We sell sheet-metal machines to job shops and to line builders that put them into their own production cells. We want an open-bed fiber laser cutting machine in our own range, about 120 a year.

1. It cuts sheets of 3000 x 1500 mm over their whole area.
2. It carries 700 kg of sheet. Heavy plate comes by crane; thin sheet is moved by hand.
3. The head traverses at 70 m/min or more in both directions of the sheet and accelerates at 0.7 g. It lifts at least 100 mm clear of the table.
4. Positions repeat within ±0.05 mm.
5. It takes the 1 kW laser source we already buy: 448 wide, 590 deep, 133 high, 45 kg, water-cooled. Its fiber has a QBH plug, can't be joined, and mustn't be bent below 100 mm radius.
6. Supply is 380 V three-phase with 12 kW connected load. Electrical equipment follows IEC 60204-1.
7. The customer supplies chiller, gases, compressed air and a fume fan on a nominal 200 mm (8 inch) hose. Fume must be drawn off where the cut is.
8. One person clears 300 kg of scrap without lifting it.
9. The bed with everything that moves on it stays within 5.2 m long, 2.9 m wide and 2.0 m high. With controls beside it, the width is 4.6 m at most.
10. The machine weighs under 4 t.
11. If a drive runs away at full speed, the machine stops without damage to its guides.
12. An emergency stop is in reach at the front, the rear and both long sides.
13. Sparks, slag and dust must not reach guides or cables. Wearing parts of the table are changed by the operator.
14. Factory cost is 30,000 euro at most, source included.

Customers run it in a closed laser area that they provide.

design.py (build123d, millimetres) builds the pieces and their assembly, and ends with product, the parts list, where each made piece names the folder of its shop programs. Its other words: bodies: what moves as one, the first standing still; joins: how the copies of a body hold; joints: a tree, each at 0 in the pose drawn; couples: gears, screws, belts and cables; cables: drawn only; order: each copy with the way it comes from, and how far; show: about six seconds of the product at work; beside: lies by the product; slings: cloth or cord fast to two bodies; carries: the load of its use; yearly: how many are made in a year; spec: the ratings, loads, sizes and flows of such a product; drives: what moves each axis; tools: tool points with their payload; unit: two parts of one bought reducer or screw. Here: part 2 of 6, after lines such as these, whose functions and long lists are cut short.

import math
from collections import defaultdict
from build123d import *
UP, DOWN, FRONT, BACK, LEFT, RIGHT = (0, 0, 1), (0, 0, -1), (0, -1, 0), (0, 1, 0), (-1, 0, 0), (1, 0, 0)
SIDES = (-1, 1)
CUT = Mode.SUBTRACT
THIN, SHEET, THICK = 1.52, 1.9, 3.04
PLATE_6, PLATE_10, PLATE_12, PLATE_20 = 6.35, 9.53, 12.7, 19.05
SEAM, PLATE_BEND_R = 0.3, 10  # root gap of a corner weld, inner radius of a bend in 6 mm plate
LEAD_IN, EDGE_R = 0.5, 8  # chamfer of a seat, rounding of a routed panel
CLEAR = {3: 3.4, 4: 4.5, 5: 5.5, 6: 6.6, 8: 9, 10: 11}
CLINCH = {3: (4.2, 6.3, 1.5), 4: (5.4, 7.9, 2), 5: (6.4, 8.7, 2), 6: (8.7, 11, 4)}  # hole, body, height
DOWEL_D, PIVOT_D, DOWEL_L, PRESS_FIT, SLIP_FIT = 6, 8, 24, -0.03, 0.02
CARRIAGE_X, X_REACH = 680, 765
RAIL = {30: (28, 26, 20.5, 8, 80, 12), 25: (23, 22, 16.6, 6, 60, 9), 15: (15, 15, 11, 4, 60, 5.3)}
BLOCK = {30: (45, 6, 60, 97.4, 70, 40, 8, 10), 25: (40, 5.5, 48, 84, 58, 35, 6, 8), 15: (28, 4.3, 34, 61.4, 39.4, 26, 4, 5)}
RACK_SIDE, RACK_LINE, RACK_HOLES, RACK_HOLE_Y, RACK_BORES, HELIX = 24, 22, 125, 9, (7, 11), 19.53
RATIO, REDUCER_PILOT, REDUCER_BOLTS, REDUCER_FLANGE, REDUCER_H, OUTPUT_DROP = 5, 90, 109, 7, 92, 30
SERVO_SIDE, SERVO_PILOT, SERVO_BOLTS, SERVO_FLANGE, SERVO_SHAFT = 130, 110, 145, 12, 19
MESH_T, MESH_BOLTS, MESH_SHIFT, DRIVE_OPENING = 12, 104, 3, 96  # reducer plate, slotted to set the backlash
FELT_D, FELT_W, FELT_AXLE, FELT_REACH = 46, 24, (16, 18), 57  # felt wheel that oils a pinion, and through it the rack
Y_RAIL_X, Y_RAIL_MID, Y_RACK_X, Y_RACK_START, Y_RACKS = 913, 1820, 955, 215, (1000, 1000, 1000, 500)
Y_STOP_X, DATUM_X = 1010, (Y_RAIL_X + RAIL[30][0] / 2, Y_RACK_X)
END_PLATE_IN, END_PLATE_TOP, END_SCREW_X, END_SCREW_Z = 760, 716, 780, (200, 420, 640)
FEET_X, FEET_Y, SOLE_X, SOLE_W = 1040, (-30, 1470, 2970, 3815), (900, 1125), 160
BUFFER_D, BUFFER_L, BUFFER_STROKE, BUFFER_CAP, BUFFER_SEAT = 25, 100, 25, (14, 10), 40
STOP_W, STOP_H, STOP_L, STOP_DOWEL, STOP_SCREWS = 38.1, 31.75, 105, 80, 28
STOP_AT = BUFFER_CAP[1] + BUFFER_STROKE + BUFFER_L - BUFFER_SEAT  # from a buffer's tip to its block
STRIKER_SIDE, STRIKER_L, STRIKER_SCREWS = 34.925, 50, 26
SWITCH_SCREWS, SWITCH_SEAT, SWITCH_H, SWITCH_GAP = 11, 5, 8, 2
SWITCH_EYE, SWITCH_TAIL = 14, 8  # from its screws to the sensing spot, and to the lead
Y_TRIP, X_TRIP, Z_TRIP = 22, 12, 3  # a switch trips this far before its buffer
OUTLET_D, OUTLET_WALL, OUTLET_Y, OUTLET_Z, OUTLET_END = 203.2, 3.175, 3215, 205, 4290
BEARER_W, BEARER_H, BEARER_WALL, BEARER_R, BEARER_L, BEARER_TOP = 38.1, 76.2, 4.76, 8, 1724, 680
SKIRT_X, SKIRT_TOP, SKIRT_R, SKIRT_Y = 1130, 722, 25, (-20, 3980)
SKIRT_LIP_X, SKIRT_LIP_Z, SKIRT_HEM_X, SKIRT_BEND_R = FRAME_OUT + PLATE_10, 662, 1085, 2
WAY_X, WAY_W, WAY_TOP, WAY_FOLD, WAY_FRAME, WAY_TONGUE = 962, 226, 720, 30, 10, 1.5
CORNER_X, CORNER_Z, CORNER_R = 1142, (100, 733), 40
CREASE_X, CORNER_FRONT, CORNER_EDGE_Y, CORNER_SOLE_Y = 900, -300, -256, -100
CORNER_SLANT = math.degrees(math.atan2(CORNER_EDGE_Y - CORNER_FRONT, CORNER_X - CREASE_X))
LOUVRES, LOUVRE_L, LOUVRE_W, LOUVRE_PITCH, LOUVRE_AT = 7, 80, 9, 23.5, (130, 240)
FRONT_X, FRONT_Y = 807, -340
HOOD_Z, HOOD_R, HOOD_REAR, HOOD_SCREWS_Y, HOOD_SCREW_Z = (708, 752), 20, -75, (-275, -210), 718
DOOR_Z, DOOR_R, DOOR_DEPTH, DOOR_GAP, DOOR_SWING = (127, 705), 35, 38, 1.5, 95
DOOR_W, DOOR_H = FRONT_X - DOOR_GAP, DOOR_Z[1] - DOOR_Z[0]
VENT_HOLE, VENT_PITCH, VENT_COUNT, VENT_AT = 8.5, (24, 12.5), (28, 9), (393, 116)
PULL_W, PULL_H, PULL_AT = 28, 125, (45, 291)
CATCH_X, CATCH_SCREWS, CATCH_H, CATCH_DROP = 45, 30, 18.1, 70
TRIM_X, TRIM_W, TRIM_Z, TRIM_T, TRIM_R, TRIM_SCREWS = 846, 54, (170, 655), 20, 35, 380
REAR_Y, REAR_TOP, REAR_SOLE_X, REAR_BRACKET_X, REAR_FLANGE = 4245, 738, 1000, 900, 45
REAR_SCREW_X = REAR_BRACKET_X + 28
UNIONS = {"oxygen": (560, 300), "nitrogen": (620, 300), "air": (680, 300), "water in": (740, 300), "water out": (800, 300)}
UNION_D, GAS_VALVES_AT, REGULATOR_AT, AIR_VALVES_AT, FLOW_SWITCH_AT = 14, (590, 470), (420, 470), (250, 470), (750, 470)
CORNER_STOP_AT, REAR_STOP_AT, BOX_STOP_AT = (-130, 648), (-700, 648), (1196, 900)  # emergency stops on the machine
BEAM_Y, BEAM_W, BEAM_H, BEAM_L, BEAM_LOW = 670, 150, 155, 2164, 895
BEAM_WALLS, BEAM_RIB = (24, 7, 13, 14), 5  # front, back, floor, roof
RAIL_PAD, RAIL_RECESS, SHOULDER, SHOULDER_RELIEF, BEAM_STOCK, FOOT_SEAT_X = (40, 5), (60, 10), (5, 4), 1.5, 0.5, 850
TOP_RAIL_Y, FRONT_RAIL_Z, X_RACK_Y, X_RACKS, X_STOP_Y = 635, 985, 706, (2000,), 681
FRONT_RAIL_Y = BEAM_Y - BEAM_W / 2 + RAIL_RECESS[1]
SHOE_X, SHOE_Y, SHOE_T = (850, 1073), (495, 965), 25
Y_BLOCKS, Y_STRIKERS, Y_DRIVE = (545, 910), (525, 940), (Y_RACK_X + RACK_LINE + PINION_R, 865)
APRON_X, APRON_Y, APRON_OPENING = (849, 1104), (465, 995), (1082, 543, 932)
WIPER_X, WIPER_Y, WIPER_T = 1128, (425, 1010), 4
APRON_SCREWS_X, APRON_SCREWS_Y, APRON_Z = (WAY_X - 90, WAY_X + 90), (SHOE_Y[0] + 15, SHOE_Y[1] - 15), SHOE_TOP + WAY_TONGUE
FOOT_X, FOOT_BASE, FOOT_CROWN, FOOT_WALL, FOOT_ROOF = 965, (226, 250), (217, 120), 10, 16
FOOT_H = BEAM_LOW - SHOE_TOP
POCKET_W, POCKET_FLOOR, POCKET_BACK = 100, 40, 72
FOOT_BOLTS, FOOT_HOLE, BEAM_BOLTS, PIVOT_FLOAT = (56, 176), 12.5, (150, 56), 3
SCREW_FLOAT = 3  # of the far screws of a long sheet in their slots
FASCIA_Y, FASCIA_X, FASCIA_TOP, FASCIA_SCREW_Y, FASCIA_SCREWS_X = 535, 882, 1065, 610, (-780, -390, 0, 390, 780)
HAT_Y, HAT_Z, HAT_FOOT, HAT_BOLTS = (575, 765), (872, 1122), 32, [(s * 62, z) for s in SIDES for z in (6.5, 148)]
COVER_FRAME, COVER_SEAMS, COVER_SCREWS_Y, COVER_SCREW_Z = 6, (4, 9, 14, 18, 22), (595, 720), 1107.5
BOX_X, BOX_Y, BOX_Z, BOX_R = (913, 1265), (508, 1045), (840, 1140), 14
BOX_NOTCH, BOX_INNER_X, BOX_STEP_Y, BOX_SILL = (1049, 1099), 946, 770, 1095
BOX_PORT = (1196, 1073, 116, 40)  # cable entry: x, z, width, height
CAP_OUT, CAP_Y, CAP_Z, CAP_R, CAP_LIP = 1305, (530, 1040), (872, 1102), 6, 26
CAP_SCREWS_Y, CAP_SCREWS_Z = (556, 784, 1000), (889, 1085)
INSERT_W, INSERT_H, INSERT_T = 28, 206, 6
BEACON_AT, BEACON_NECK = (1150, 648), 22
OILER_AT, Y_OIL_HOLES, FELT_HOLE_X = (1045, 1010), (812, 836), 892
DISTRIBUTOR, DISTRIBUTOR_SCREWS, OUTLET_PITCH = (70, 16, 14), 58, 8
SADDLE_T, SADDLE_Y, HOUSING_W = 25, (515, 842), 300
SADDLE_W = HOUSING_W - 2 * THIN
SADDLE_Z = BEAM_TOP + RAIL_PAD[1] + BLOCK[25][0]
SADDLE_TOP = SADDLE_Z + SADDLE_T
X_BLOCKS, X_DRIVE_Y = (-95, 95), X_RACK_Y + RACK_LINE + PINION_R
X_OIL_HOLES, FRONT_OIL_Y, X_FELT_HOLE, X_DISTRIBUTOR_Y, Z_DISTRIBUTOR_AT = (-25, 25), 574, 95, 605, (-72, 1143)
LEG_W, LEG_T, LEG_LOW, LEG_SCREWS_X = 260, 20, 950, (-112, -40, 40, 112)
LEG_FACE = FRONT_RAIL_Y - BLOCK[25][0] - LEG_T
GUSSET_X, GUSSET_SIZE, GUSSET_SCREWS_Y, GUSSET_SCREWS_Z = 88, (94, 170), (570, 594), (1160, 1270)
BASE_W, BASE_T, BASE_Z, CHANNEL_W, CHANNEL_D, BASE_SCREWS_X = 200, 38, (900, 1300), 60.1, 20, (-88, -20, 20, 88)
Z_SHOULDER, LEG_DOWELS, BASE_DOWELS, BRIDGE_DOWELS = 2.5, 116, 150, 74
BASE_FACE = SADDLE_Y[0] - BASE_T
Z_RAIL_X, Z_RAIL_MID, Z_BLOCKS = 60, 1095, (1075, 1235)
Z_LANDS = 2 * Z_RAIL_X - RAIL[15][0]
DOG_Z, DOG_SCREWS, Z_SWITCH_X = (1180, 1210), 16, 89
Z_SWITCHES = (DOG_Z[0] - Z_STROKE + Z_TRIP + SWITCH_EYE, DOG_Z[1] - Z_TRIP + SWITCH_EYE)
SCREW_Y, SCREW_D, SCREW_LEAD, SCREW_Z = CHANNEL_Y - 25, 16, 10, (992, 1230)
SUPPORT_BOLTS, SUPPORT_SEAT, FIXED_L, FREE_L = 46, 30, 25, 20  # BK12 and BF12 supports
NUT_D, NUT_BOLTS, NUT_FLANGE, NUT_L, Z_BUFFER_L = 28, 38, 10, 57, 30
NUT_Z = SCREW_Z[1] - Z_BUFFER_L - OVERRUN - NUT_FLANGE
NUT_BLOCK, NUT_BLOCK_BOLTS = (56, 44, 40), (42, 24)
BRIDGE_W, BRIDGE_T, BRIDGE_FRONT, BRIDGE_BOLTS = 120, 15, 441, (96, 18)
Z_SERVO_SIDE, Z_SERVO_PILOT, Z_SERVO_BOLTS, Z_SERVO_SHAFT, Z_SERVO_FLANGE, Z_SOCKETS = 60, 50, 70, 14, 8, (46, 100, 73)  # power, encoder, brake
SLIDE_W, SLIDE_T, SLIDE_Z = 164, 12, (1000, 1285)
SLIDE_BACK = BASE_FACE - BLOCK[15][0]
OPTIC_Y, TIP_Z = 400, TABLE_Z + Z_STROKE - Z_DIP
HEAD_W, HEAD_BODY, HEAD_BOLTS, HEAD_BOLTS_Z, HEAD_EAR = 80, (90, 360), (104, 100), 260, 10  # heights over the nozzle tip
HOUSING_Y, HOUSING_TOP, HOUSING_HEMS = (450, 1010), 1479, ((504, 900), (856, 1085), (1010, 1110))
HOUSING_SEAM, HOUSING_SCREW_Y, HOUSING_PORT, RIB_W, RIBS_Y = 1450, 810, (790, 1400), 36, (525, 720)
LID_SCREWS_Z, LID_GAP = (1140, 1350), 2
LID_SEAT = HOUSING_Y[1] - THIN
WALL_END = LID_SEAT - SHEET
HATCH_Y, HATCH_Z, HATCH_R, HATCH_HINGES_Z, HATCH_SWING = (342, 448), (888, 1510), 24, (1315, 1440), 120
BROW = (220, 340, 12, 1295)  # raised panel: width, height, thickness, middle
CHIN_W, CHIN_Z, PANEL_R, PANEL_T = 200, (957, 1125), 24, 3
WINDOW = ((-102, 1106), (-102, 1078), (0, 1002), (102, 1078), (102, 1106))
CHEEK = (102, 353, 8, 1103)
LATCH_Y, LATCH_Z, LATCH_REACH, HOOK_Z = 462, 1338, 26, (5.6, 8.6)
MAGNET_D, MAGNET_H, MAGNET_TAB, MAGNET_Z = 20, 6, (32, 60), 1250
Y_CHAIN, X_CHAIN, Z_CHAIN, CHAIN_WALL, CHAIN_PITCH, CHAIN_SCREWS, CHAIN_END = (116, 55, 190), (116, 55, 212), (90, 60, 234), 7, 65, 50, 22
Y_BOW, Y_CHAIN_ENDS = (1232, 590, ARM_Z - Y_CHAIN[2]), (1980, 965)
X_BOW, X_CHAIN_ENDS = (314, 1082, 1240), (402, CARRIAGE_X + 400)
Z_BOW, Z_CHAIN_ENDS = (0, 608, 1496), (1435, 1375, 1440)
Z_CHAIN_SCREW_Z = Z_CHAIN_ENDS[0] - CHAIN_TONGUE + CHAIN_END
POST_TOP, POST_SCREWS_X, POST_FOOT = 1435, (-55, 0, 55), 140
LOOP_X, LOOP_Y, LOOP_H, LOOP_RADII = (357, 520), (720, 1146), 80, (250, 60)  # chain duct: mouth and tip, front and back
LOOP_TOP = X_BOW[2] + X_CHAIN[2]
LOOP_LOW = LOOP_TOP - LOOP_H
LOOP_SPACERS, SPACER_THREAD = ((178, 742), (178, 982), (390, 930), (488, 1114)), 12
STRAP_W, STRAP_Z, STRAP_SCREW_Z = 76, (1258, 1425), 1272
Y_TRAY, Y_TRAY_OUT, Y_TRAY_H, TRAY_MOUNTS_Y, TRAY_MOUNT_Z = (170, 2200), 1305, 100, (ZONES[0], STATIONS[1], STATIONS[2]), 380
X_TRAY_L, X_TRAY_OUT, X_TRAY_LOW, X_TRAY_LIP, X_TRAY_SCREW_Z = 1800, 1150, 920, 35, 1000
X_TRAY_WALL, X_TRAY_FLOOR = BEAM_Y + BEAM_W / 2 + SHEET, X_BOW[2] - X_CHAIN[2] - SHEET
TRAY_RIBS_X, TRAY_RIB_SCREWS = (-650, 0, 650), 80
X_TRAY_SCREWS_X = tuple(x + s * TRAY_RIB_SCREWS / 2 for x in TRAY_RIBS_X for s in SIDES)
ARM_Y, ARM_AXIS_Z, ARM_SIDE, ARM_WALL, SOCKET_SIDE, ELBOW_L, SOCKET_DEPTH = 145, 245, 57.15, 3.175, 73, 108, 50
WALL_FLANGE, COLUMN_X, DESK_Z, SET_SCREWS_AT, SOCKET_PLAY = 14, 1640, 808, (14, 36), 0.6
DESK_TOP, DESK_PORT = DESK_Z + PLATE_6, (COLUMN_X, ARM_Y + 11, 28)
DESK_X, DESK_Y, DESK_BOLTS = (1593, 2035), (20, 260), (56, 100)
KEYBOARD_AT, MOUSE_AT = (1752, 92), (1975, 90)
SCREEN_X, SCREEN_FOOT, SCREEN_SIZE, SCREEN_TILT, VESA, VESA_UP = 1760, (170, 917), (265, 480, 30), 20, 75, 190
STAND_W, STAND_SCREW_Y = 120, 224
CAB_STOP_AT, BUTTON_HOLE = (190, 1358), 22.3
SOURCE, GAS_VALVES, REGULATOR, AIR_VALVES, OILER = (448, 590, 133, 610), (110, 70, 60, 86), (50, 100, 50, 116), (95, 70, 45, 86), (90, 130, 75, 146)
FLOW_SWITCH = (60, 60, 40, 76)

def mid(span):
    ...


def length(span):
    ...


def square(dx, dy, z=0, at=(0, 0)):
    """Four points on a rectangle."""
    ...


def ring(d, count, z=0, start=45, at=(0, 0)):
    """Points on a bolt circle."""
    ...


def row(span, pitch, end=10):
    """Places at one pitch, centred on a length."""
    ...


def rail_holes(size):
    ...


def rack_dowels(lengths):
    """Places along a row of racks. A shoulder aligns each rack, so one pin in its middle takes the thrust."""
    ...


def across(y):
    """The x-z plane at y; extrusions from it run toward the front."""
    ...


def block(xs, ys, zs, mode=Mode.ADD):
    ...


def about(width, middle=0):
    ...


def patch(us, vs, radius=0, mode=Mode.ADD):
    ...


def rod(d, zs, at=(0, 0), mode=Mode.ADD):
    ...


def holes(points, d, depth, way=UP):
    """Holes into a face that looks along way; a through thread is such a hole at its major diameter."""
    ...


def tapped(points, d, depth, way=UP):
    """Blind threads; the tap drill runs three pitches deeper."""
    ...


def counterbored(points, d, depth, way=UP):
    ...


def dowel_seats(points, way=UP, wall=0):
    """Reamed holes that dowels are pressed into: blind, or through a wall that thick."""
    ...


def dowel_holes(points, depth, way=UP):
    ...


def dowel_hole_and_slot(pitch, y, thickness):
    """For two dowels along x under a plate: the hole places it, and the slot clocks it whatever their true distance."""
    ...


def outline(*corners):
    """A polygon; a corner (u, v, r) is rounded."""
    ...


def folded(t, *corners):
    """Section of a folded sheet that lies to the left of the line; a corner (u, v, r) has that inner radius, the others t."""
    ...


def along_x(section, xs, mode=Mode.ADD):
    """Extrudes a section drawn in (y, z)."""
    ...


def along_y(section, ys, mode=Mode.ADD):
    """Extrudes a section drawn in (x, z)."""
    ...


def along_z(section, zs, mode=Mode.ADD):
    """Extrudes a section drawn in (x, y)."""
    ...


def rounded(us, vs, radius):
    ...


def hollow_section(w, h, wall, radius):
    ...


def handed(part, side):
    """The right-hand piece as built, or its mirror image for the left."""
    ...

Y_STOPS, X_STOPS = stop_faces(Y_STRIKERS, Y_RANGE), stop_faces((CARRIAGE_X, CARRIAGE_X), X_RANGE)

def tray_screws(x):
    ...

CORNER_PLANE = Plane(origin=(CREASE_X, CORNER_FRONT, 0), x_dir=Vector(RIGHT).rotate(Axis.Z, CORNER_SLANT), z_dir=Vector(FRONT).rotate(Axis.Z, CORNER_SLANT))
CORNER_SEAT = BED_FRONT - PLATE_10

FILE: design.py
def make_corner_face(side):
    """Louvred front of a corner cover, folded back into the jamb and its screw flange."""
    low, top = CORNER_Z[0] + THIN, CORNER_Z[1] - THIN
    reach = (CORNER_X - THIN - CREASE_X) / math.cos(math.radians(CORNER_SLANT))
    flange = CORNER_SEAT - THIN
    with BuildPart() as face:
        along_z(folded(THIN, (END_PLATE_IN + 5, flange), (FRONT_X, flange), (FRONT_X, CORNER_FRONT), (CREASE_X, CORNER_FRONT), (CORNER_X, CORNER_EDGE_Y)), (low, top))
        with BuildSketch(CORNER_PLANE):
            patch((reach - CORNER_R, reach + 10), CORNER_Z)
            patch((0, reach), (low, top), CORNER_R, CUT)
            with Locations(LOUVRE_AT), GridLocations(1, LOUVRE_PITCH, 1, LOUVRES):
                SlotOverall(LOUVRE_L, LOUVRE_W)
        extrude(amount=2 * THIN, both=True, mode=CUT)
        block((0, CREASE_X), (flange - 10, 0), (BEARER_TOP, top), CUT)  # clears the hood
        holes([(END_SCREW_X, flange, z) for z in END_SCREW_Z], CLEAR[6], THIN, FRONT)
        holes([(TRIM_X, CORNER_FRONT, z) for z in about(TRIM_SCREWS, mid(TRIM_Z))], CLEAR[5], THIN, FRONT)
        holes([(FRONT_X, y, HOOD_SCREW_Z) for y in HOOD_SCREWS_Y], CLINCH[4][0], THIN, LEFT)
    return handed(face.part, side)


def make_corner_trim():
    w, h = TRIM_W / 2, length(TRIM_Z) / 2
    with BuildPart() as trim:
        along_z(outline((-w, -h, 9), (w, -h, TRIM_R), (w, h, TRIM_R), (-w, h, 9)), (0, TRIM_T))
        fillet(trim.edges().group_by(Axis.Z)[-1], EDGE_R)
        tapped([(0, y, 0) for y in about(TRIM_SCREWS)], 5, 12, DOWN)
    return trim.part


def make_hood():
    low, top = HOOD_Z
    with BuildPart() as hood:
        along_y(folded(SHEET, (FRONT_X, low), (FRONT_X, top, HOOD_R), (-FRONT_X, top, HOOD_R), (-FRONT_X, low)), (FRONT_Y + SHEET, HOOD_REAR - SHEET))
        holes([(FRONT_X, y, HOOD_SCREW_Z) for y in HOOD_SCREWS_Y], CLEAR[4], 2 * FRONT_X, RIGHT)
    return hood.part


def make_hood_fascia():
    with BuildPart() as fascia:
        along_y(outline((FRONT_X, 0), (FRONT_X, length(HOOD_Z), HOOD_R + SHEET), (-FRONT_X, length(HOOD_Z), HOOD_R + SHEET), (-FRONT_X, 0)), (0, SHEET))
    return fascia.part


def make_catch_bracket():
    """Hangs from the hood behind the doors and carries their magnets"""
    with BuildPart() as bracket:
        along_x(folded(SHEET, (30, 0), (0, 0), (0, -CATCH_DROP - 15)), about(2 * CATCH_X + 60))
        holes([(x, 0, -CATCH_DROP) for s in SIDES for x in about(CATCH_SCREWS, s * CATCH_X)], CLINCH[3][0], SHEET, FRONT)
    return bracket.part


def pull_cutout(at):
    with Locations(at):
        RectangleRounded(PULL_W - 6, PULL_H - 14, 4, mode=CUT)


def make_door_leaf():
    """Origin at the lower inner corner; turned over, it is the left leaf."""
    columns, rows = VENT_COUNT
    vents = [Pos(*VENT_AT) * at for odd in (0, 1) for at in GridLocations(VENT_PITCH[0], 2 * VENT_PITCH[1], columns - odd, (rows + 1) // 2 - odd)]
    with BuildSketch() as blank:
        add(outline((0, 0), (DOOR_W, 0, DOOR_R), (DOOR_W, DOOR_H), (0, DOOR_H)))
        pull_cutout(PULL_AT)
    pierced = Face(blank.face().outer_wire(), [*blank.face().inner_wires(), *(at * Wire.make_circle(VENT_HOLE / 2) for at in vents)])
    with BuildPart() as leaf:
        along_z(pierced, about(SHEET))
    return leaf.part


def make_door_rim():
    with BuildPart() as rim:
        along_z(folded(SHEET, (0, DOOR_H - 45), (0, 0), (DOOR_W, 0, DOOR_R - SHEET), (DOOR_W, DOOR_H)), about(DOOR_DEPTH - SHEET))
    return rim.part


def make_rear_band():
    low = CORNER_Z[0]
    half = [(REAR_SOLE_X, low), (CORNER_X, low, CORNER_R), (CORNER_X, REAR_TOP, CORNER_R)]
    with BuildPart() as band:
        along_y(folded(SHEET, *half, *[(-x, *rest) for x, *rest in half[::-1]]), (SKIRT_Y[1] + SHEET, REAR_Y - SHEET))
        holes([(s * FEET_X, REAR_Y - 60, low) for s in SIDES], CLEAR[8], SHEET, DOWN)  # drains
    return band.part


def make_rear_fascia():
    with BuildPart() as fascia:
        with BuildSketch(Plane.XZ):
            patch(about(2 * CORNER_X), (CORNER_Z[0], REAR_TOP), CORNER_R + SHEET)
            patch(about(2 * CORNER_X), (0, SKIRT_LIP_Z), mode=CUT)
            patch(about(2 * SKIRT_LIP_X), (0, WAY_TOP + 2), mode=CUT)
        extrude(amount=SHEET)
    return fascia.part


def unit_screws(unit, at=(0, 0), z=0):
    """The two screws in the ears of a cased unit."""
    return [(at[0], v, z) for v in about(unit[3], at[1])]


REAR_UNITS = [("Gas valves", GAS_VALVES, GAS_VALVES_AT), ("Gas regulator", REGULATOR, REGULATOR_AT), ("Air valves", AIR_VALVES, AIR_VALVES_AT), ("Flow switch", FLOW_SWITCH, FLOW_SWITCH_AT)]


def make_rear_panel():
    """Service panel: fume outlet, gas, air and water unions, and the valves behind them"""
    with BuildPart() as panel:
        with BuildSketch():
            patch(about(2 * CORNER_X), (CORNER_Z[0], REAR_TOP), CORNER_R + SHEET)
            with Locations((0, OUTLET_Z / 2)):
                SlotCenterToCenter(OUTLET_Z, OUTLET_D + 8, rotation=90, mode=CUT)
            with Locations(*UNIONS.values()):
                Circle(UNION_D / 2 + 0.25, mode=CUT)
        extrude(amount=SHEET)
        holes([(s * REAR_SCREW_X, z, SHEET) for s in SIDES for z in END_SCREW_Z], CLEAR[5], SHEET)
        holes([p for _, unit, at in REAR_UNITS for p in unit_screws(unit, at, SHEET)], CLINCH[4][0], SHEET)
        holes([(*REAR_STOP_AT, SHEET)], BUTTON_HOLE, SHEET)
    return panel.part


def make_y_chain_tray():
    floor = Y_BOW[2] - Y_CHAIN[2] - THICK
    with BuildPart() as tray:
        along_y(folded(THICK, (SKIRT_X, floor + Y_TRAY_H), (SKIRT_X, floor), (Y_TRAY_OUT, floor), (Y_TRAY_OUT, floor + Y_TRAY_H)), Y_TRAY)
        holes(tray_screws(SKIRT_X), CLEAR[8], THICK, LEFT)
        holes([(x, Y_CHAIN_ENDS[0] - CHAIN_END, floor) for x in about(CHAIN_SCREWS, Y_BOW[0])], CLEAR[5], THICK, DOWN)
    return tray.part


# ---------------------------------------------------------------- gantry

def make_gantry_shoe(side):
    """Rides on two Y blocks and carries foot and drive; origin under the middle of the foot."""
    drive, lane = (Y_DRIVE[0] - FOOT_X, Y_DRIVE[1] - BEAM_Y), Y_STOP_X - FOOT_X
    felt = drive[1] - FELT_REACH
    with BuildPart() as shoe:
        along_z(rounded([x - FOOT_X for x in SHOE_X], [y - BEAM_Y for y in SHOE_Y], 4), (0, SHOE_T))
        rod(DRIVE_OPENING, (0, SHOE_T), drive, CUT)
        counterbored([p for y in Y_BLOCKS for p in square(BLOCK[30][5], BLOCK[30][5], SHOE_T, (Y_RAIL_X - FOOT_X, y - BEAM_Y))], 8, SHOE_T)
        counterbored([(lane, v - BEAM_Y, SHOE_T) for y in Y_STRIKERS for v in about(STRIKER_SCREWS, y)], 8, SHOE_T)
        dowel_holes([(lane, y - BEAM_Y, SHOE_T) for y in Y_STRIKERS], SHOE_T)
        holes([(Y_RAIL_X - FOOT_X, y - BEAM_Y, SHOE_T) for y in Y_OIL_HOLES] + [(FELT_HOLE_X - FOOT_X, felt, SHOE_T)], CLEAR[8], SHOE_T)
        holes([(drive[0], felt, SHOE_T)], 6, SHOE_T)
        holes(square(*FOOT_BOLTS, SHOE_T), 10, SHOE_T)
        holes([(0, -FOOT_BOLTS[1] / 2, SHOE_T)], PIVOT_D + PRESS_FIT, SHOE_T)
        holes(square(MESH_BOLTS, MESH_BOLTS, SHOE_T, drive), 8, SHOE_T)
        tapped([(x - FOOT_X, y - BEAM_Y, SHOE_T) for x in APRON_SCREWS_X for y in APRON_SCREWS_Y], 6, 14)
    return handed(shoe.part, side)


def foot_taper(z, inset=0):
    """Width and depth of the foot at a height."""
    return [base + (crown - base) * z / FOOT_H - 2 * inset for base, crown in zip(FOOT_BASE, FOOT_CROWN)]


def frustum(low, low_size, high, high_size, radius, y=0, mode=Mode.ADD):
    ends = [Plane.XY.offset(z) * rounded(about(w), about(d, y), radius) for z, (w, d) in ((low, low_size), (high, high_size))]
    return loft([end.face() for end in ends], ruled=True, mode=mode)


def foot_hollow():
    """The cored room inside the foot, open below."""
    roof, far = FOOT_H - FOOT_ROOF, FOOT_BASE[1]
    with BuildPart(mode=Mode.PRIVATE) as room:
        frustum(-5, foot_taper(-5, FOOT_WALL), roof, foot_taper(roof, FOOT_WALL), 5)
        fillet(room.edges().group_by(Axis.Z)[-1], 4)
        for s in SIDES:  # walls round the bolt pockets
            frustum(-6, (POCKET_W + 2 * FOOT_WALL, far + 2 * FOOT_WALL), FOOT_H, (POCKET_W + 2 * FOOT_WALL + 10, far + 2 * FOOT_WALL + 10), 12, s * (POCKET_BACK + far / 2), CUT)
        rising = room.edges().filter_by_position(Axis.Z, 0, roof / 2)
        fillet([edge for edge in rising if abs(edge.center().X) < POCKET_W / 2 + 2 * FOOT_WALL and abs(edge.center().Y) > POCKET_BACK + FOOT_WALL], 3)
    return room.part


def foot_skin(stock=0):
    """The foot's outside with its two bolt pockets, and stock on sole and crown."""
    far = FOOT_BASE[1]
    with BuildPart(mode=Mode.PRIVATE) as pockets:
        for s in SIDES:
            frustum(POCKET_FLOOR, (POCKET_W, far), FOOT_H + 5, (POCKET_W + 8, far + 8), 6, s * (POCKET_BACK + far / 2))
        fillet(pockets.edges().group_by(Axis.Z)[0], 3)
    with BuildPart(mode=Mode.PRIVATE) as skin:
        frustum(-stock, foot_taper(-stock), FOOT_H + stock, foot_taper(FOOT_H + stock), 6)
        add(pockets.part, mode=CUT)
    return skin.part


def make_gantry_foot():
    """A hole and a slot take the beam's two dowels. On its shoe it swivels about one pin while the gantry is squared: the right foot in its hole,
    the left one, turned about, in its slot, which takes up the span."""
    with BuildPart() as foot:
        add(foot_skin())
        add(foot_hollow(), mode=CUT)
        holes(square(*FOOT_BOLTS, POCKET_FLOOR), FOOT_HOLE, POCKET_FLOOR)
        holes([(0, -FOOT_BOLTS[1] / 2, POCKET_FLOOR)], PIVOT_D + SLIP_FIT, POCKET_FLOOR)
        with BuildSketch(), Locations((0, FOOT_BOLTS[1] / 2)):
            SlotCenterToCenter(PIVOT_FLOAT, PIVOT_D + SLIP_FIT)
        extrude(amount=DOWEL_L / 2 + 1, mode=CUT)
        holes(square(*BEAM_BOLTS, FOOT_H), CLEAR[8], FOOT_ROOF)
        dowel_holes([(-BEAM_BOLTS[0] / 2, 0, FOOT_H)], FOOT_ROOF)
        with BuildSketch(Plane.XY.offset(FOOT_H)), Locations((BEAM_BOLTS[0] / 2, 0)):
            SlotCenterToCenter(PIVOT_FLOAT, DOWEL_D + SLIP_FIT)
        extrude(amount=-DOWEL_L / 2 - 1, mode=CUT)
    return foot.part


def make_apron():
    """Stainless shield round the foot; it clamps the tongues of both way covers to the shoe."""
    with BuildPart() as apron:
        with BuildSketch():
            patch(APRON_X, APRON_Y, 4)
            patch((0, APRON_OPENING[0]), APRON_OPENING[1:], mode=CUT)
        extrude(amount=THIN)
        holes([(x, y, THIN) for x in APRON_SCREWS_X for y in APRON_SCREWS_Y], CLEAR[6], THIN)
    return apron.part


def make_apron_wiper():
    """Rubber border under the apron: it closes the gap to the skirt, and stands ahead of every steel edge that travels."""
    with BuildPart() as wiper:
        with BuildSketch():
            patch((APRON_X[0], WIPER_X), WIPER_Y, 10)
            patch((0, APRON_OPENING[0]), about(length(SHOE_Y) + 2 * WAY_FRAME + 4, mid(SHOE_Y)), mode=CUT)
        extrude(amount=WIPER_T)
    return wiper.part


def make_chain_arm():
    front, rear = APRON_OPENING[2], SHOE_Y[1]
    tip = Y_BOW[0] + Y_CHAIN[0] / 2
    with BuildPart() as arm:
        along_z(outline((SHOE_X[0] + 5, front + 2, 5), (SKIRT_X, front + 2, 20), (SKIRT_X + 40, front - 30, 10), (tip, front - 30, 5), (tip, rear, 5), (SHOE_X[0] + 5, rear, 5)), (0, PLATE_12))
        holes([(x, APRON_SCREWS_Y[1], PLATE_12) for x in APRON_SCREWS_X], CLEAR[6], PLATE_12)
        holes([(x, Y_CHAIN_ENDS[1] - CHAIN_END, PLATE_12) for x in about(CHAIN_SCREWS, Y_BOW[0])], CLEAR[5], PLATE_12)
    return arm.part


def make_reducer_plate():
    with BuildPart() as plate:
        with BuildSketch():
            RectangleRounded(SERVO_SIDE, SERVO_SIDE, 6)
            Circle(REDUCER_PILOT / 2, mode=CUT)  # 90 H7
            with GridLocations(MESH_BOLTS, MESH_BOLTS, 2, 2):
                SlotCenterToCenter(MESH_SHIFT, CLEAR[8], mode=CUT)
        extrude(amount=MESH_T)
        chamfer(plate.edges().filter_by(GeomType.CIRCLE).group_by(SortBy.RADIUS)[-1].sort_by(Axis.Z)[-1], LEAD_IN)
        holes(ring(REDUCER_BOLTS, 8, MESH_T, 22.5), 5, MESH_T)
    return plate.part


def make_striker():
    with BuildPart() as striker:
        block(about(STRIKER_L), about(STRIKER_SIDE), (-STRIKER_SIDE, 0))
        tapped([(x, 0, 0) for x in about(STRIKER_SCREWS)], 8, 17)
        dowel_seats([(0, 0, 0)])
    return striker.part


def make_stop_block():
    with BuildPart() as stop:
        block((0, STOP_L), about(STOP_W), (0, STOP_H))
        tapped([(0, 0, STOP_H / 2)], BUFFER_D, BUFFER_SEAT + 4, LEFT)
        counterbored([(x, 0, STOP_H) for x in about(STOP_SCREWS, STOP_DOWEL)], 8, STOP_H)
        dowel_holes([(STOP_DOWEL, 0, STOP_H)], STOP_H)
    return stop.part


# Flanks of the shoulders that the top rail, the rack and the front rail lie against, in the beam's section
TOP_FLANK, RACK_FLANK, FRONT_FLANK = TOP_RAIL_Y + RAIL[25][0] / 2 - BEAM_Y, X_RACK_Y - BEAM_Y, FRONT_RAIL_Z - RAIL[25][0] / 2 - BEAM_LOW


def beam_section(stock=0):
    """Extrusion with crossed ribs, shouldered seats for both rails and the rack, and stock on these and on its sole"""
    front, back, floor, roof = BEAM_WALLS
    ys, zs = (front - BEAM_W / 2, BEAM_W / 2 - back), (floor, BEAM_H - roof)
    pad, recess, (wide, high) = about(RAIL_PAD[0], TOP_RAIL_Y - BEAM_Y), about(RAIL_RECESS[0], FRONT_RAIL_Z - BEAM_LOW), SHOULDER
    with BuildSketch(mode=Mode.PRIVATE) as voids:
        patch(ys, zs)
        with Locations((mid(ys), mid(zs))):
            for s in SIDES:
                Rectangle(2 * BEAM_W, BEAM_RIB, rotation=s * math.degrees(math.atan2(length(zs), length(ys))), mode=CUT)
        fillet(voids.vertices(), 3)
    with BuildSketch(mode=Mode.PRIVATE) as section:
        patch(about(BEAM_W), (-BEAM_STOCK, BEAM_H), 2)
        patch(pad, (BEAM_H, BEAM_H + RAIL_PAD[1] + stock))
        patch((TOP_FLANK - stock, pad[1]), (BEAM_H, BEAM_H + RAIL_PAD[1] + high))
        patch((RACK_FLANK, RACK_FLANK + RACK_SIDE), (BEAM_H - roof, BEAM_H + stock))
        patch((RACK_FLANK - wide, RACK_FLANK + stock), (BEAM_H, BEAM_H + high))
        patch((-BEAM_W, FRONT_RAIL_Y - BEAM_Y - high), recess, mode=CUT)
        patch((-BEAM_W, FRONT_RAIL_Y - BEAM_Y - stock), (FRONT_FLANK + stock, recess[1]), mode=CUT)
        with Locations((TOP_FLANK, BEAM_H + RAIL_PAD[1]), (RACK_FLANK, BEAM_H), (FRONT_RAIL_Y - BEAM_Y, FRONT_FLANK)):
            Circle(SHOULDER_RELIEF, mode=CUT)
        add(voids.sketch, mode=CUT)
    return section.sketch


def foot_dowels(y, z):
    return [(x, y, z) for s in SIDES for x in about(BEAM_BOLTS[0], s * FOOT_X)]


def make_beam():
    """Its rail, rack and foot seats are ground, since no mill here takes its length"""
    front, back, floor, roof = BEAM_WALLS
    lane, rack_y = X_STOP_Y - BEAM_Y, RACK_FLANK + RACK_HOLE_Y
    stops = [x + s * (STOP_AT + STOP_DOWEL) for x, s in X_STOPS]
    with BuildPart() as beam:
        along_x(beam_section(), about(BEAM_L))
        for s in SIDES:
            block((s * FOOT_SEAT_X, s * BEAM_L), about(BEAM_W), (-BEAM_STOCK, 0), CUT)
        holes([(x, TOP_RAIL_Y - BEAM_Y, BEAM_H + RAIL_PAD[1]) for x in rail_holes(25)], 6, roof + RAIL_PAD[1])
        holes([(x, FRONT_RAIL_Y - BEAM_Y, FRONT_RAIL_Z - BEAM_LOW) for x in rail_holes(25)], 6, front - RAIL_RECESS[1], FRONT)
        holes([(x, rack_y, BEAM_H) for x in row(sum(X_RACKS), RACK_HOLES)], 6, roof)
        dowel_seats([(x - sum(X_RACKS) / 2, rack_y, BEAM_H) for x in rack_dowels(X_RACKS)] + [(x, lane, BEAM_H) for x in stops], wall=roof)
        holes([(u, lane, BEAM_H) for x in stops for u in about(STOP_SCREWS, x)], 8, roof)
        tapped([(x + s * (SWITCH_EYE - X_TRIP), y, BEAM_H) for x, s in X_STOPS for y in about(SWITCH_SCREWS, lane)], 3, 8)
        holes([p for s in SIDES for p in square(*BEAM_BOLTS, 0, (s * FOOT_X, 0))], 8, floor, DOWN)
        dowel_seats(foot_dowels(0, 0), DOWN, floor)
        tapped([(x, FASCIA_SCREW_Y - BEAM_Y, -BEAM_STOCK) for x in FASCIA_SCREWS_X], 5, 12, DOWN)
        holes([(x, BEAM_W / 2, X_TRAY_SCREW_Z - BEAM_LOW) for x in X_TRAY_SCREWS_X], 5, back, BACK)
        for s in SIDES:
            tapped([(s * BEAM_L / 2, y, z) for y, z in HAT_BOLTS], 5, 12, (s, 0, 0))
    return beam.part


def make_beam_fascia():
    low = BEAM_LOW - BEAM_STOCK - THIN
    with BuildPart() as fascia:
        along_x(folded(THIN, (FASCIA_Y, FASCIA_TOP), (FASCIA_Y, low), (FASCIA_SCREW_Y + 15, low)), about(2 * FASCIA_X))
        for s in SIDES:  # clears the feet
            block(about(FOOT_BASE[0] + 10, s * FOOT_X), about(FOOT_CROWN[1] + 20, BEAM_Y), about(10, low), CUT)
        holes([(0, FASCIA_SCREW_Y, low)], CLEAR[5], THIN, DOWN)
        with BuildSketch(Plane.XY.offset(low)), Locations(*[(x, FASCIA_SCREW_Y) for x in FASCIA_SCREWS_X if x]):
            SlotCenterToCenter(SCREW_FLOAT, CLEAR[5])
        extrude(amount=THIN, mode=CUT)
    return fascia.part


def make_x_chain_tray():
    wall, floor = X_TRAY_WALL, X_TRAY_FLOOR
    with BuildPart() as tray:
        along_x(folded(SHEET, (wall, X_TRAY_LOW), (wall, floor), (X_TRAY_OUT, floor), (X_TRAY_OUT, floor + X_TRAY_LIP)), about(X_TRAY_L))
        holes([(x, wall, X_TRAY_SCREW_Z) for x in about(TRAY_RIB_SCREWS)], CLEAR[5], SHEET, BACK)
        with BuildSketch(across(wall)), Locations(*[(x, X_TRAY_SCREW_Z) for x in X_TRAY_SCREWS_X if abs(x) > TRAY_RIB_SCREWS]):
            SlotCenterToCenter(SCREW_FLOAT, CLEAR[5])
        extrude(amount=SHEET, mode=CUT)
        holes([(X_CHAIN_ENDS[0] - CHAIN_END, y, floor) for y in about(CHAIN_SCREWS, X_BOW[1])], CLEAR[5], SHEET, DOWN)
    return tray.part


def make_tray_rib():
    """Knee under the X chain's tray, origin in the tray's corner"""
    reach, drop = X_TRAY_OUT - X_TRAY_WALL - 15, X_TRAY_FLOOR - X_TRAY_LOW - 5
    with BuildPart() as rib:
        along_x(outline((8, 0), (reach, 0), (reach, -15, 5), (15, -drop, 5), (0, -drop), (0, -8)), about(SHEET))
    return rib.part


def make_box_bracket(side):
    """Z section; a left and a right one on each end of the beam hold bellows and end box"""
    reach = BOX_X[1] - THIN - BEAM_L / 2 - THICK
    half = length(HAT_Y) / 2
    with BuildPart() as bracket:
        along_z(folded(THICK, (reach, half + HAT_FOOT), (reach, half), (0, half), (0, HAT_FOOT)), HAT_Z)
        holes([(0, y, BEAM_LOW + z) for y, z in HAT_BOLTS if y > 0], CLEAR[5], THICK, LEFT)
        holes([(0, abs(y - BEAM_Y), COVER_SCREW_Z) for y in COVER_SCREWS_Y], CLEAR[5], THICK, LEFT)
        holes([(reach, CAP_SCREWS_Y[1] - BEAM_Y, z) for z in CAP_SCREWS_Z], CLEAR[4], THICK, LEFT)
    return handed(bracket.part, side)


def box_notch(side):
    """Foot and top of the step in an end box; the left one leaves the bellows open, the right one roofs it."""
    return BOX_NOTCH if side < 0 else (BOX_INNER_X + 4, BOX_INNER_X + 4)


def make_box_shell(side):
    low, top = BOX_Z
    with BuildPart() as shell:
        along_y(folded(THIN, (BOX_X[1], low), (BOX_X[1], top, BOX_R), (BOX_INNER_X, top), (BOX_INNER_X, BOX_SILL)), (BOX_Y[0] + THIN, BOX_Y[1] - THIN))
        block((0, box_notch(side)[1]), (0, BOX_STEP_Y), BOX_Z, CUT)  # the beam bellows runs in here
        holes([(BOX_X[1], y, z) for y in CAP_SCREWS_Y for z in CAP_SCREWS_Z], CLEAR[4], THIN, RIGHT)
        if side > 0:
            holes([(*BEACON_AT, top)], BEACON_NECK + 0.5, THIN)
    return handed(shell.part, side)


def make_box_front(side):
    (inner, outer), (low, top), (foot, head) = BOX_X, BOX_Z, box_notch(side)
    with BuildPart() as front:
        along_z(folded(THIN, (FASCIA_X + 3, FASCIA_Y - 2), (inner, BOX_Y[0]), (outer, BOX_Y[0])), BOX_Z)
        along_y(outline((0, low), (outer, low), (outer, top, BOX_R + THIN), (head, top, 20 if side < 0 else 3), (foot, FASCIA_TOP, 5), (0, FASCIA_TOP)), BOX_Y, Mode.INTERSECT)
    return handed(front.part, side)


def make_box_back(side):
    """The right one lets the cables in, the left one the lines of the oil pump that hangs outside it"""
    low, top = BOX_Z
    x, z, w, h = BOX_PORT
    with BuildPart() as back:
        along_y(outline((BOX_INNER_X, low), (BOX_X[1], low), (BOX_X[1], top, BOX_R + THIN), (BOX_INNER_X, top, 2 * THIN)), (-THIN, 0))
        along_y(rounded(about(w, x), about(h, z), 12), (-THIN, 0), CUT)
        if side < 0:
            holes([(u, 0, v) for u, v, _ in unit_screws(OILER, OILER_AT)], CLINCH[4][0], THIN, BACK)
            holes([(BOX_STOP_AT[0], 0, BOX_STOP_AT[1])], BUTTON_HOLE, THIN, BACK)
    return handed(back.part, side)


def make_box_partition():
    with BuildPart() as partition:
        along_y(outline((BOX_INNER_X, FASCIA_TOP), (BOX_NOTCH[1], FASCIA_TOP), (BOX_NOTCH[1], BOX_Z[1]), (BOX_INNER_X, BOX_Z[1], 2 * THIN)), about(THIN))
    return partition.part


def make_box_cap(side):
    wall, (low, top) = BOX_X[1], CAP_Z
    with BuildPart() as cap:
        along_y(folded(SHEET, (wall, low + CAP_LIP), (wall, low), (CAP_OUT, low, CAP_R), (CAP_OUT, top, CAP_R), (wall, top), (wall, top - CAP_LIP)), (CAP_Y[0] + SHEET, CAP_Y[1] - SHEET))
        holes([(wall, y, z) for y in CAP_SCREWS_Y for z in CAP_SCREWS_Z], CLINCH[4][0], SHEET, LEFT)
    return handed(cap.part, side)


def make_cap_end():
    w, h = CAP_OUT - BOX_X[1], length(CAP_Z) / 2
    with BuildPart() as end:
        along_y(outline((0, -h, 2 * SHEET), (w, -h, CAP_R + SHEET), (w, h, CAP_R + SHEET), (0, h, 2 * SHEET)), about(SHEET))
    return end.part


def make_cap_insert():
    with BuildPart() as insert:
        along_y(rounded(about(INSERT_W), about(INSERT_H), 9), (-INSERT_T, 0))
    return insert.part


# ---------------------------------------------------------------- carriage and Z slide

def make_saddle():
    """Origin on the underside, in the middle of the front edge."""
    front = SADDLE_Y[0]
    drive, edge = (0, X_DRIVE_Y - front), SADDLE_T / 2
    with BuildPart() as saddle:
        along_z(rounded(about(SADDLE_W), (0, length(SADDLE_Y)), 3), (0, SADDLE_T))
        rod(DRIVE_OPENING, (0, SADDLE_T), drive, CUT)
        counterbored([p for x in X_BLOCKS for p in square(BLOCK[25][5], BLOCK[25][5], SADDLE_T, (x, TOP_RAIL_Y - front))], 6, SADDLE_T)
        counterbored([(x, LEG_FACE + LEG_T / 2 - front, SADDLE_T) for x in LEG_SCREWS_X], 8, SADDLE_T)
        counterbored([(x, X_STOP_Y - front, SADDLE_T) for x in about(STRIKER_SCREWS)], 8, SADDLE_T)
        dowel_holes([(0, X_STOP_Y - front, SADDLE_T)], SADDLE_T)
        dowel_hole_and_slot(LEG_DOWELS, LEG_FACE + LEG_T / 2 - front, SADDLE_T)
        counterbored([(s * GUSSET_X, y - front, 0) for s in SIDES for y in GUSSET_SCREWS_Y], 6, SADDLE_T, DOWN)
        holes(square(MESH_BOLTS, MESH_BOLTS, SADDLE_T, drive), 8, SADDLE_T)
        holes([(x, y - front, SADDLE_T) for x in X_OIL_HOLES for y in (TOP_RAIL_Y, FRONT_OIL_Y)] + [(X_FELT_HOLE, drive[1], SADDLE_T)], CLEAR[8], SADDLE_T)
        holes([(FELT_REACH, drive[1], SADDLE_T)], 6, SADDLE_T)
        tapped([(x, X_DISTRIBUTOR_Y - front, SADDLE_T) for x in about(DISTRIBUTOR_SCREWS)], 4, 13)
        tapped([(x, 0, edge) for x in BASE_SCREWS_X], 8, 19, FRONT)
        dowel_seats([(x, 0, edge) for x in about(BASE_DOWELS)], FRONT)
        tapped([(x, length(SADDLE_Y), edge) for x in POST_SCREWS_X], 6, 15, BACK)
        for s in SIDES:
            tapped([(s * SADDLE_W / 2, y - front, edge) for y in (*COVER_SCREWS_Y, HOUSING_SCREW_Y)], 5, 13, (s, 0, 0))
    return saddle.part

def make_saddle_leg():
    """Origin on the back, level with the front rail."""
    top = SADDLE_Z - FRONT_RAIL_Z
    with BuildPart() as leg:
        along_z(rounded(about(LEG_W), (LEG_LOW - FRONT_RAIL_Z, top), 3), (0, LEG_T))
        counterbored([p for x in X_BLOCKS for p in square(BLOCK[25][5], BLOCK[25][5], LEG_T, (x, 0))], 6, LEG_T)
        tapped([(x, top, LEG_T / 2) for x in LEG_SCREWS_X], 8, 17, BACK)
        dowel_seats([(x, top, LEG_T / 2) for x in about(LEG_DOWELS)], BACK)
    return leg.part


def make_gusset():
    foot, rise = GUSSET_SIZE
    with BuildPart() as gusset:
        along_z(outline((0, 0, 2), (foot, 0, 2), (foot, 28, 8), (26, rise, 8), (0, rise, 2)), about(MESH_T))
        tapped([(y - SADDLE_Y[0], 0, 0) for y in GUSSET_SCREWS_Y], 6, 14, FRONT)
        tapped([(0, z - SADDLE_TOP, 0) for z in GUSSET_SCREWS_Z], 6, 16, LEFT)
    return gusset.part


def support_screws(fixed):
    """(x, z) of the screws of the upper (fixed) or lower bearing support."""
    rows = about(13, SCREW_Z[1] + FIXED_L / 2) if fixed else (SCREW_Z[0] - FREE_L / 2,)
    return [(x, z) for x in about(SUPPORT_BOLTS) for z in rows]


def make_z_base():
    """Origin on the back, in the middle of the lower edge. Its channel locates the screw's supports, and the lands beside it the rails."""
    low, top, floor = BASE_Z[0], length(BASE_Z), BASE_T - CHANNEL_D
    with BuildPart() as base:
        along_z(rounded(about(BASE_W), (0, top), 3), (0, BASE_T))
        block(about(Z_LANDS), (0, top), (0, BASE_T + Z_SHOULDER))
        block(about(CHANNEL_W), (0, top), (floor, BASE_T + Z_SHOULDER), CUT)
        tapped([(s * Z_RAIL_X, Z_RAIL_MID + z - low, BASE_T) for s in SIDES for z in rail_holes(15)], 4, 12)
        holes([(x, z - low, floor) for x, z in support_screws(True) + support_screws(False)], 5, floor)
        for x in BASE_SCREWS_X:
            counterbored([(x, COVER_SCREW_Z - low, BASE_T if abs(x) > CHANNEL_W / 2 else floor)], 8, BASE_T)
        counterbored([(s * GUSSET_X, z - low, BASE_T) for s in SIDES for z in GUSSET_SCREWS_Z], 6, BASE_T)
        tapped([(x, z - low, BASE_T) for x in about(SWITCH_SCREWS, Z_SWITCH_X) for z in Z_SWITCHES], 3, 8)
        tapped([(x, top, z) for x, z, _ in square(*BRIDGE_BOLTS, at=(0, BASE_T / 2))], 6, 14, BACK)
        dowel_hole_and_slot(BASE_DOWELS, COVER_SCREW_Z - low, BASE_T)
        dowel_seats([(x, top, BASE_T / 2) for x in about(BRIDGE_DOWELS)], BACK)
    return base.part


def make_motor_bridge():
    """Origin under the middle of the motor's pilot bore."""
    with BuildPart() as bridge:
        along_z(rounded(about(BRIDGE_W), (BRIDGE_FRONT - SCREW_Y, SADDLE_Y[0] - SCREW_Y), 4), (0, BRIDGE_T))
        rod(Z_SERVO_PILOT, (0, BRIDGE_T), mode=CUT)  # 50 H7
        chamfer(bridge.edges().filter_by(GeomType.CIRCLE).group_by(SortBy.RADIUS)[-1].sort_by(Axis.Z)[-1], LEAD_IN)
        holes(ring(Z_SERVO_BOLTS, 4, BRIDGE_T), 5, BRIDGE_T)
        counterbored(square(*BRIDGE_BOLTS, BRIDGE_T, (0, BASE_FACE + BASE_T / 2 - SCREW_Y)), 6, BRIDGE_T)
        dowel_hole_and_slot(BRIDGE_DOWELS, BASE_FACE + BASE_T / 2 - SCREW_Y, BRIDGE_T)
    return bridge.part


def make_nut_block():
    """Origin on top, in the middle of the nut's bore."""
    w, d, h = NUT_BLOCK
    face = SLIDE_BACK - SCREW_Y
    with BuildPart() as housing:
        along_z(rounded(about(w), (face, face + d), 2), (-h, 0))
        rod(NUT_D, (-h, 0), mode=CUT)  # 28 H7
        chamfer(housing.edges().filter_by(GeomType.CIRCLE).group_by(SortBy.RADIUS)[-1].sort_by(Axis.Z)[-1], LEAD_IN)
        tapped(ring(NUT_BOLTS, 4), 5, 12)
        tapped([(x, face, z) for x, z, _ in square(*NUT_BLOCK_BOLTS, at=(0, -h / 2))], 5, 12, FRONT)
        dowel_seats([(x, face, -h / 2) for x in about(NUT_BLOCK_BOLTS[0])], FRONT)
    return housing.part


def make_head_plate():
    """Origin on the back, in the middle of the lower edge."""
    low = SLIDE_Z[0]
    with BuildPart() as plate:
        along_z(rounded(about(SLIDE_W), (0, length(SLIDE_Z)), 6), (0, SLIDE_T))
        counterbored([p for s in SIDES for z in Z_BLOCKS for p in square(BLOCK[15][5], BLOCK[15][5], SLIDE_T, (s * Z_RAIL_X, z - low))], 4, SLIDE_T)
        counterbored(square(*NUT_BLOCK_BOLTS, SLIDE_T, (0, NUT_Z - NUT_BLOCK[2] / 2 - low)), 5, SLIDE_T)
        dowel_hole_and_slot(NUT_BLOCK_BOLTS[0], NUT_Z - NUT_BLOCK[2] / 2 - low, SLIDE_T)
        holes([(Z_DISTRIBUTOR_AT[0], z - low, SLIDE_T) for z in about(DISTRIBUTOR_SCREWS, Z_DISTRIBUTOR_AT[1])], 4, SLIDE_T)
        holes(square(*HEAD_BOLTS, SLIDE_T, (0, TIP_Z + HEAD_BOLTS_Z - low)), 5, SLIDE_T)
        holes([(x, STRAP_SCREW_Z - low, SLIDE_T) for x in about(CHAIN_SCREWS)], 5, SLIDE_T)
        tapped([(SLIDE_W / 2, z - low, SLIDE_T / 2) for z in about(DOG_SCREWS, mid(DOG_Z))], 4, 10, RIGHT)
    return plate.part


def make_z_dog():
    """Steel flag on the head plate's edge that trips both Z switches"""
    with BuildPart() as dog:
        along_x(rounded((-SLIDE_T, BLOCK[15][0] - SWITCH_H - SWITCH_GAP), about(length(DOG_Z)), 2), (0, PLATE_12))
        holes([(PLATE_12, -SLIDE_T / 2, z) for z in about(DOG_SCREWS)], CLEAR[4], PLATE_12, RIGHT)
    return dog.part


def make_chain_strap():
    with BuildPart() as strap:
        with BuildSketch():
            patch(about(STRAP_W), (0, length(STRAP_Z)), 5)
            with Locations(*[(x, z - STRAP_Z[0]) for x in about(CHAIN_SCREWS) for z in (STRAP_SCREW_Z, Z_CHAIN_ENDS[1] + CHAIN_END)]):
                Circle(CLEAR[5] / 2, mode=CUT)
        extrude(amount=THICK)
    return strap.part


def make_chain_post():
    """Stands on the saddle's rear edge and holds the fixed end of the Z chain."""
    face, half = SADDLE_Y[1], [(POST_FOOT / 2, SADDLE_Z, 3), (POST_FOOT / 2, SADDLE_TOP), (STRAP_W / 2, POST_TOP, 5)]
    with BuildPart() as post:
        along_y(outline(*half, *[(-x, *rest) for x, *rest in half[::-1]]), (face, face + PLATE_6))
        holes([(x, face, COVER_SCREW_Z) for x in POST_SCREWS_X], CLEAR[6], PLATE_6, FRONT)
        holes([(x, face, Z_CHAIN_SCREW_Z) for x in about(CHAIN_SCREWS)], CLEAR[5], PLATE_6, FRONT)
    return post.part


def lid_screws(y):
    return [(x, y, z) for x in about(HOUSING_W - RIB_W) for z in LID_SCREWS_Z]


def make_housing():
    """Roof and left side, closed from the hatch to the back; the side steps over the beam and the leads behind it."""
    half, low = HOUSING_W / 2, HOUSING_HEMS[0][1]
    with BuildPart() as housing:
        along_y(folded(THIN, (half, HOUSING_SEAM), (half, HOUSING_TOP), (-half, HOUSING_TOP), (-half, low)), (HOUSING_Y[0], WALL_END))
        for (step, _), (end, hem) in zip(HOUSING_HEMS, HOUSING_HEMS[1:]):
            block(about(HOUSING_W), (step, end), (low, hem), CUT)
        along_z(rounded(about(Z_CHAIN[0] + 8), (SADDLE_Y[1] - Z_CHAIN[1] - 10, SADDLE_Y[1] + 4), 3), about(10, HOUSING_TOP), CUT)
        holes([(-half, y, COVER_SCREW_Z) for y in (*COVER_SCREWS_Y, HOUSING_SCREW_Y)], CLEAR[5], THIN, LEFT)
        holes([(-half, LATCH_Y, z) for z in about(CATCH_SCREWS, LATCH_Z)], CLEAR[3], THIN, LEFT)
    return housing.part


def make_housing_rib():
    """Portal that braces sides and roof against the carriage's acceleration"""
    with BuildPart() as rib:
        with BuildSketch(Plane.XZ):
            patch(about(SADDLE_W), (SADDLE_TOP + 2, HOUSING_TOP - THIN), 3)
            patch(about(SADDLE_W - 2 * RIB_W), (0, HOUSING_TOP - THIN - RIB_W), 20, CUT)
        extrude(amount=SHEET / 2, both=True)
    return rib.part


def make_housing_side():
    (step, low), (rise, hem), (_, tail) = HOUSING_HEMS
    with BuildPart() as side:
        along_x(outline((HOUSING_Y[0], low), (step, low), (step, hem), (rise, hem), (rise, tail), (WALL_END, tail), (WALL_END, HOUSING_SEAM), (HOUSING_Y[0], HOUSING_SEAM)), (-THIN, 0))
        along_x(rounded(about(BOX_PORT[2], HOUSING_PORT[0]), about(BOX_PORT[3], HOUSING_PORT[1]), 12), (-THIN, 0), CUT)
        holes([(0, y, COVER_SCREW_Z) for y in (*COVER_SCREWS_Y, HOUSING_SCREW_Y)], CLEAR[5], THIN, RIGHT)
    return side.part


def make_housing_frame():
    """Rear frame that ties sides and roof together and takes the lid; its arm is the back wall of the chain duct"""
    half, low, mouth = HOUSING_W / 2, HOUSING_HEMS[2][1], LOOP_X[0]
    with BuildPart() as rear:
        along_y(outline((-half, low + LID_GAP), (half, low + LID_GAP), (half, LOOP_LOW), (mouth, LOOP_LOW), (mouth, LOOP_TOP), (half, LOOP_TOP),
                        (half, HOUSING_TOP, 2 * THIN), (-half, HOUSING_TOP, 2 * THIN)), (WALL_END, LID_SEAT))
        along_y(rounded(about(HOUSING_W - 2 * RIB_W), (low + RIB_W, HOUSING_TOP - RIB_W), 20), (WALL_END, LID_SEAT), CUT)
        holes(lid_screws(LID_SEAT), CLINCH[5][0], SHEET, BACK)
    return rear.part


def make_housing_lid():
    """Back of the housing, folded under as its floor up to the saddle."""
    _, (rise, _), (back, hem) = HOUSING_HEMS
    with BuildPart() as lid:
        along_x(folded(THIN, (rise + LID_GAP, hem - THIN), (back, hem - THIN), (back, HOUSING_TOP)), about(HOUSING_W))
        fillet(lid.edges().filter_by(Axis.Y).group_by(Axis.Z)[-1], 2 * THIN)
        holes(lid_screws(back), CLEAR[5], THIN, BACK)
    return lid.part


LOOP_RIM = ((HOUSING_W / 2, LOOP_Y[0]), *((LOOP_X[1], y, radius) for y, radius in zip(LOOP_Y, LOOP_RADII)), (LOOP_X[0], LOOP_Y[1]))


def loop_spacers(z):
    return [(x, y, z) for x, y in LOOP_SPACERS]


def make_chain_duct_band():
    """Outer wall of the duct in which fiber, hoses and leads turn from the X chain's end into the housing"""
    with BuildPart() as band:
        along_z(folded(THIN, *LOOP_RIM), (0, LOOP_H))
    return band.part


def make_chain_duct_plate(roof):
    """The welded roof, under which the X chain ends, or the screwed floor"""
    rim = [(x, y, *[r + THIN for r in radius]) for x, y, *radius in LOOP_RIM]
    with BuildPart() as plate:
        along_z(outline(*rim, (LOOP_X[0], LID_SEAT, 5), (HOUSING_W / 2, LID_SEAT)), (0, THIN))
        holes(loop_spacers(THIN), CLEAR[5], THIN)
        if roof:
            holes([(X_CHAIN_ENDS[1] - CHAIN_END - CARRIAGE_X, y, THIN) for y in about(CHAIN_SCREWS, X_BOW[1])], CLEAR[5], THIN)
    return plate.part


def make_magnet_tab():
    """One in the housing carries the pot magnet, one in the hatch closes flat on it"""
    with BuildPart() as tab:
        along_z(rounded(about(MAGNET_TAB[0]), about(MAGNET_TAB[1]), 3), (0, PLATE_6))
        holes([(0, 0, PLATE_6)], 5, PLATE_6)
    return tab.part


def make_hatch_band():
    half, (low, top) = HOUSING_W / 2, HATCH_Z
    side = [(SLIDE_W / 2 + 22, low), (half, low, HATCH_R), (half, top, HATCH_R)]
    with BuildPart() as band:
        along_y(folded(THIN, *side, *[(-x, *rest) for x, *rest in side[::-1]]), (HATCH_Y[0] + THIN, HATCH_Y[1]))
        along_z(rounded(about(Z_CHAIN[0] + 44), (Z_BOW[1] - Z_CHAIN[2] - 6, HOUSING_Y[1]), 5), about(10, top), CUT)  # swings past the Z chain
        holes([(-half, LATCH_Y - LATCH_REACH, LATCH_Z)], CLINCH[5][0], THIN, LEFT)
    return band.part


def window_outline(inset):
    pane = outline(*[(x, z, 12) for x, z in WINDOW])
    return offset(pane, -inset, mode=Mode.PRIVATE) if inset else pane


def make_hatch_face():
    opening = window_outline(8)
    with BuildPart() as face:
        along_y(rounded(about(HOUSING_W), HATCH_Z, HATCH_R + THIN), (0, THIN))
        along_y(opening, (0, THIN), CUT)
    return face.part


def make_brow_panel():
    w, h, t, _ = BROW
    with BuildPart() as panel:
        along_z(rounded(about(w), about(h), PANEL_R), (0, t))
        fillet(panel.edges().group_by(Axis.Z)[-1], EDGE_R)
    return panel.part


def make_chin_panel():
    low, top = CHIN_Z
    opening = window_outline(8)
    with BuildPart() as panel:
        along_y(outline((-CHIN_W / 2, top), (-CHIN_W / 2, low, PANEL_R), (CHIN_W / 2, low, PANEL_R), (CHIN_W / 2, top)), (-PANEL_T, 0))
        along_y(opening, (-PANEL_T, 0), CUT)
    return panel.part


def make_window():
    """Filter acrylic that blocks 1070 nm."""
    with BuildPart() as window:
        along_y(window_outline(0), (-INSERT_T, 0))
    return window.part


def make_cheek_panel():
    w, h, t, _ = CHEEK
    with BuildPart() as panel:
        along_x(rounded(about(w), about(h), 16), about(t))
    return panel.part


# ---------------------------------------------------------------- console

ARM_SPAN = (SKIRT_X + WALL_FLANGE, COLUMN_X - ELBOW_L + SOCKET_DEPTH)
COLUMN_SPAN = (ARM_AXIS_Z + ELBOW_L - SOCKET_DEPTH, DESK_Z - WALL_FLANGE)


def make_arm_tube(span):
    with BuildPart() as tube:
        along_z(hollow_section(ARM_SIDE, ARM_SIDE, ARM_WALL, 2 * ARM_WALL), (0, length(span)))
    return tube.part


def make_console_arm():
    return make_arm_tube(ARM_SPAN)


def make_console_column():
    return make_arm_tube(COLUMN_SPAN)


def make_desk():
    with BuildPart() as desk:
        along_x(folded(PLATE_6, (DESK_Y[1], -37), (DESK_Y[1], PLATE_6, PLATE_BEND_R), (DESK_Y[0], PLATE_6)), DESK_X)
        fillet(desk.edges().filter_by(Axis.Z).group_by(Axis.Y)[0], EDGE_R)
        holes(square(*DESK_BOLTS, PLATE_6, (COLUMN_X, ARM_Y)), 5, PLATE_6)
        holes([(x, STAND_SCREW_Y, PLATE_6) for x in about(VESA, SCREEN_X)], 5, PLATE_6)
        holes([(x, KEYBOARD_AT[1], PLATE_6) for x in about(120, KEYBOARD_AT[0])], CLEAR[4], PLATE_6)
        holes([(*DESK_PORT[:2], PLATE_6)], DESK_PORT[2], PLATE_6)  # leads go down the column
    return desk.part


SCREEN = Pos(SCREEN_X, *SCREEN_FOOT) * Rot(90 - SCREEN_TILT, 0, 0)
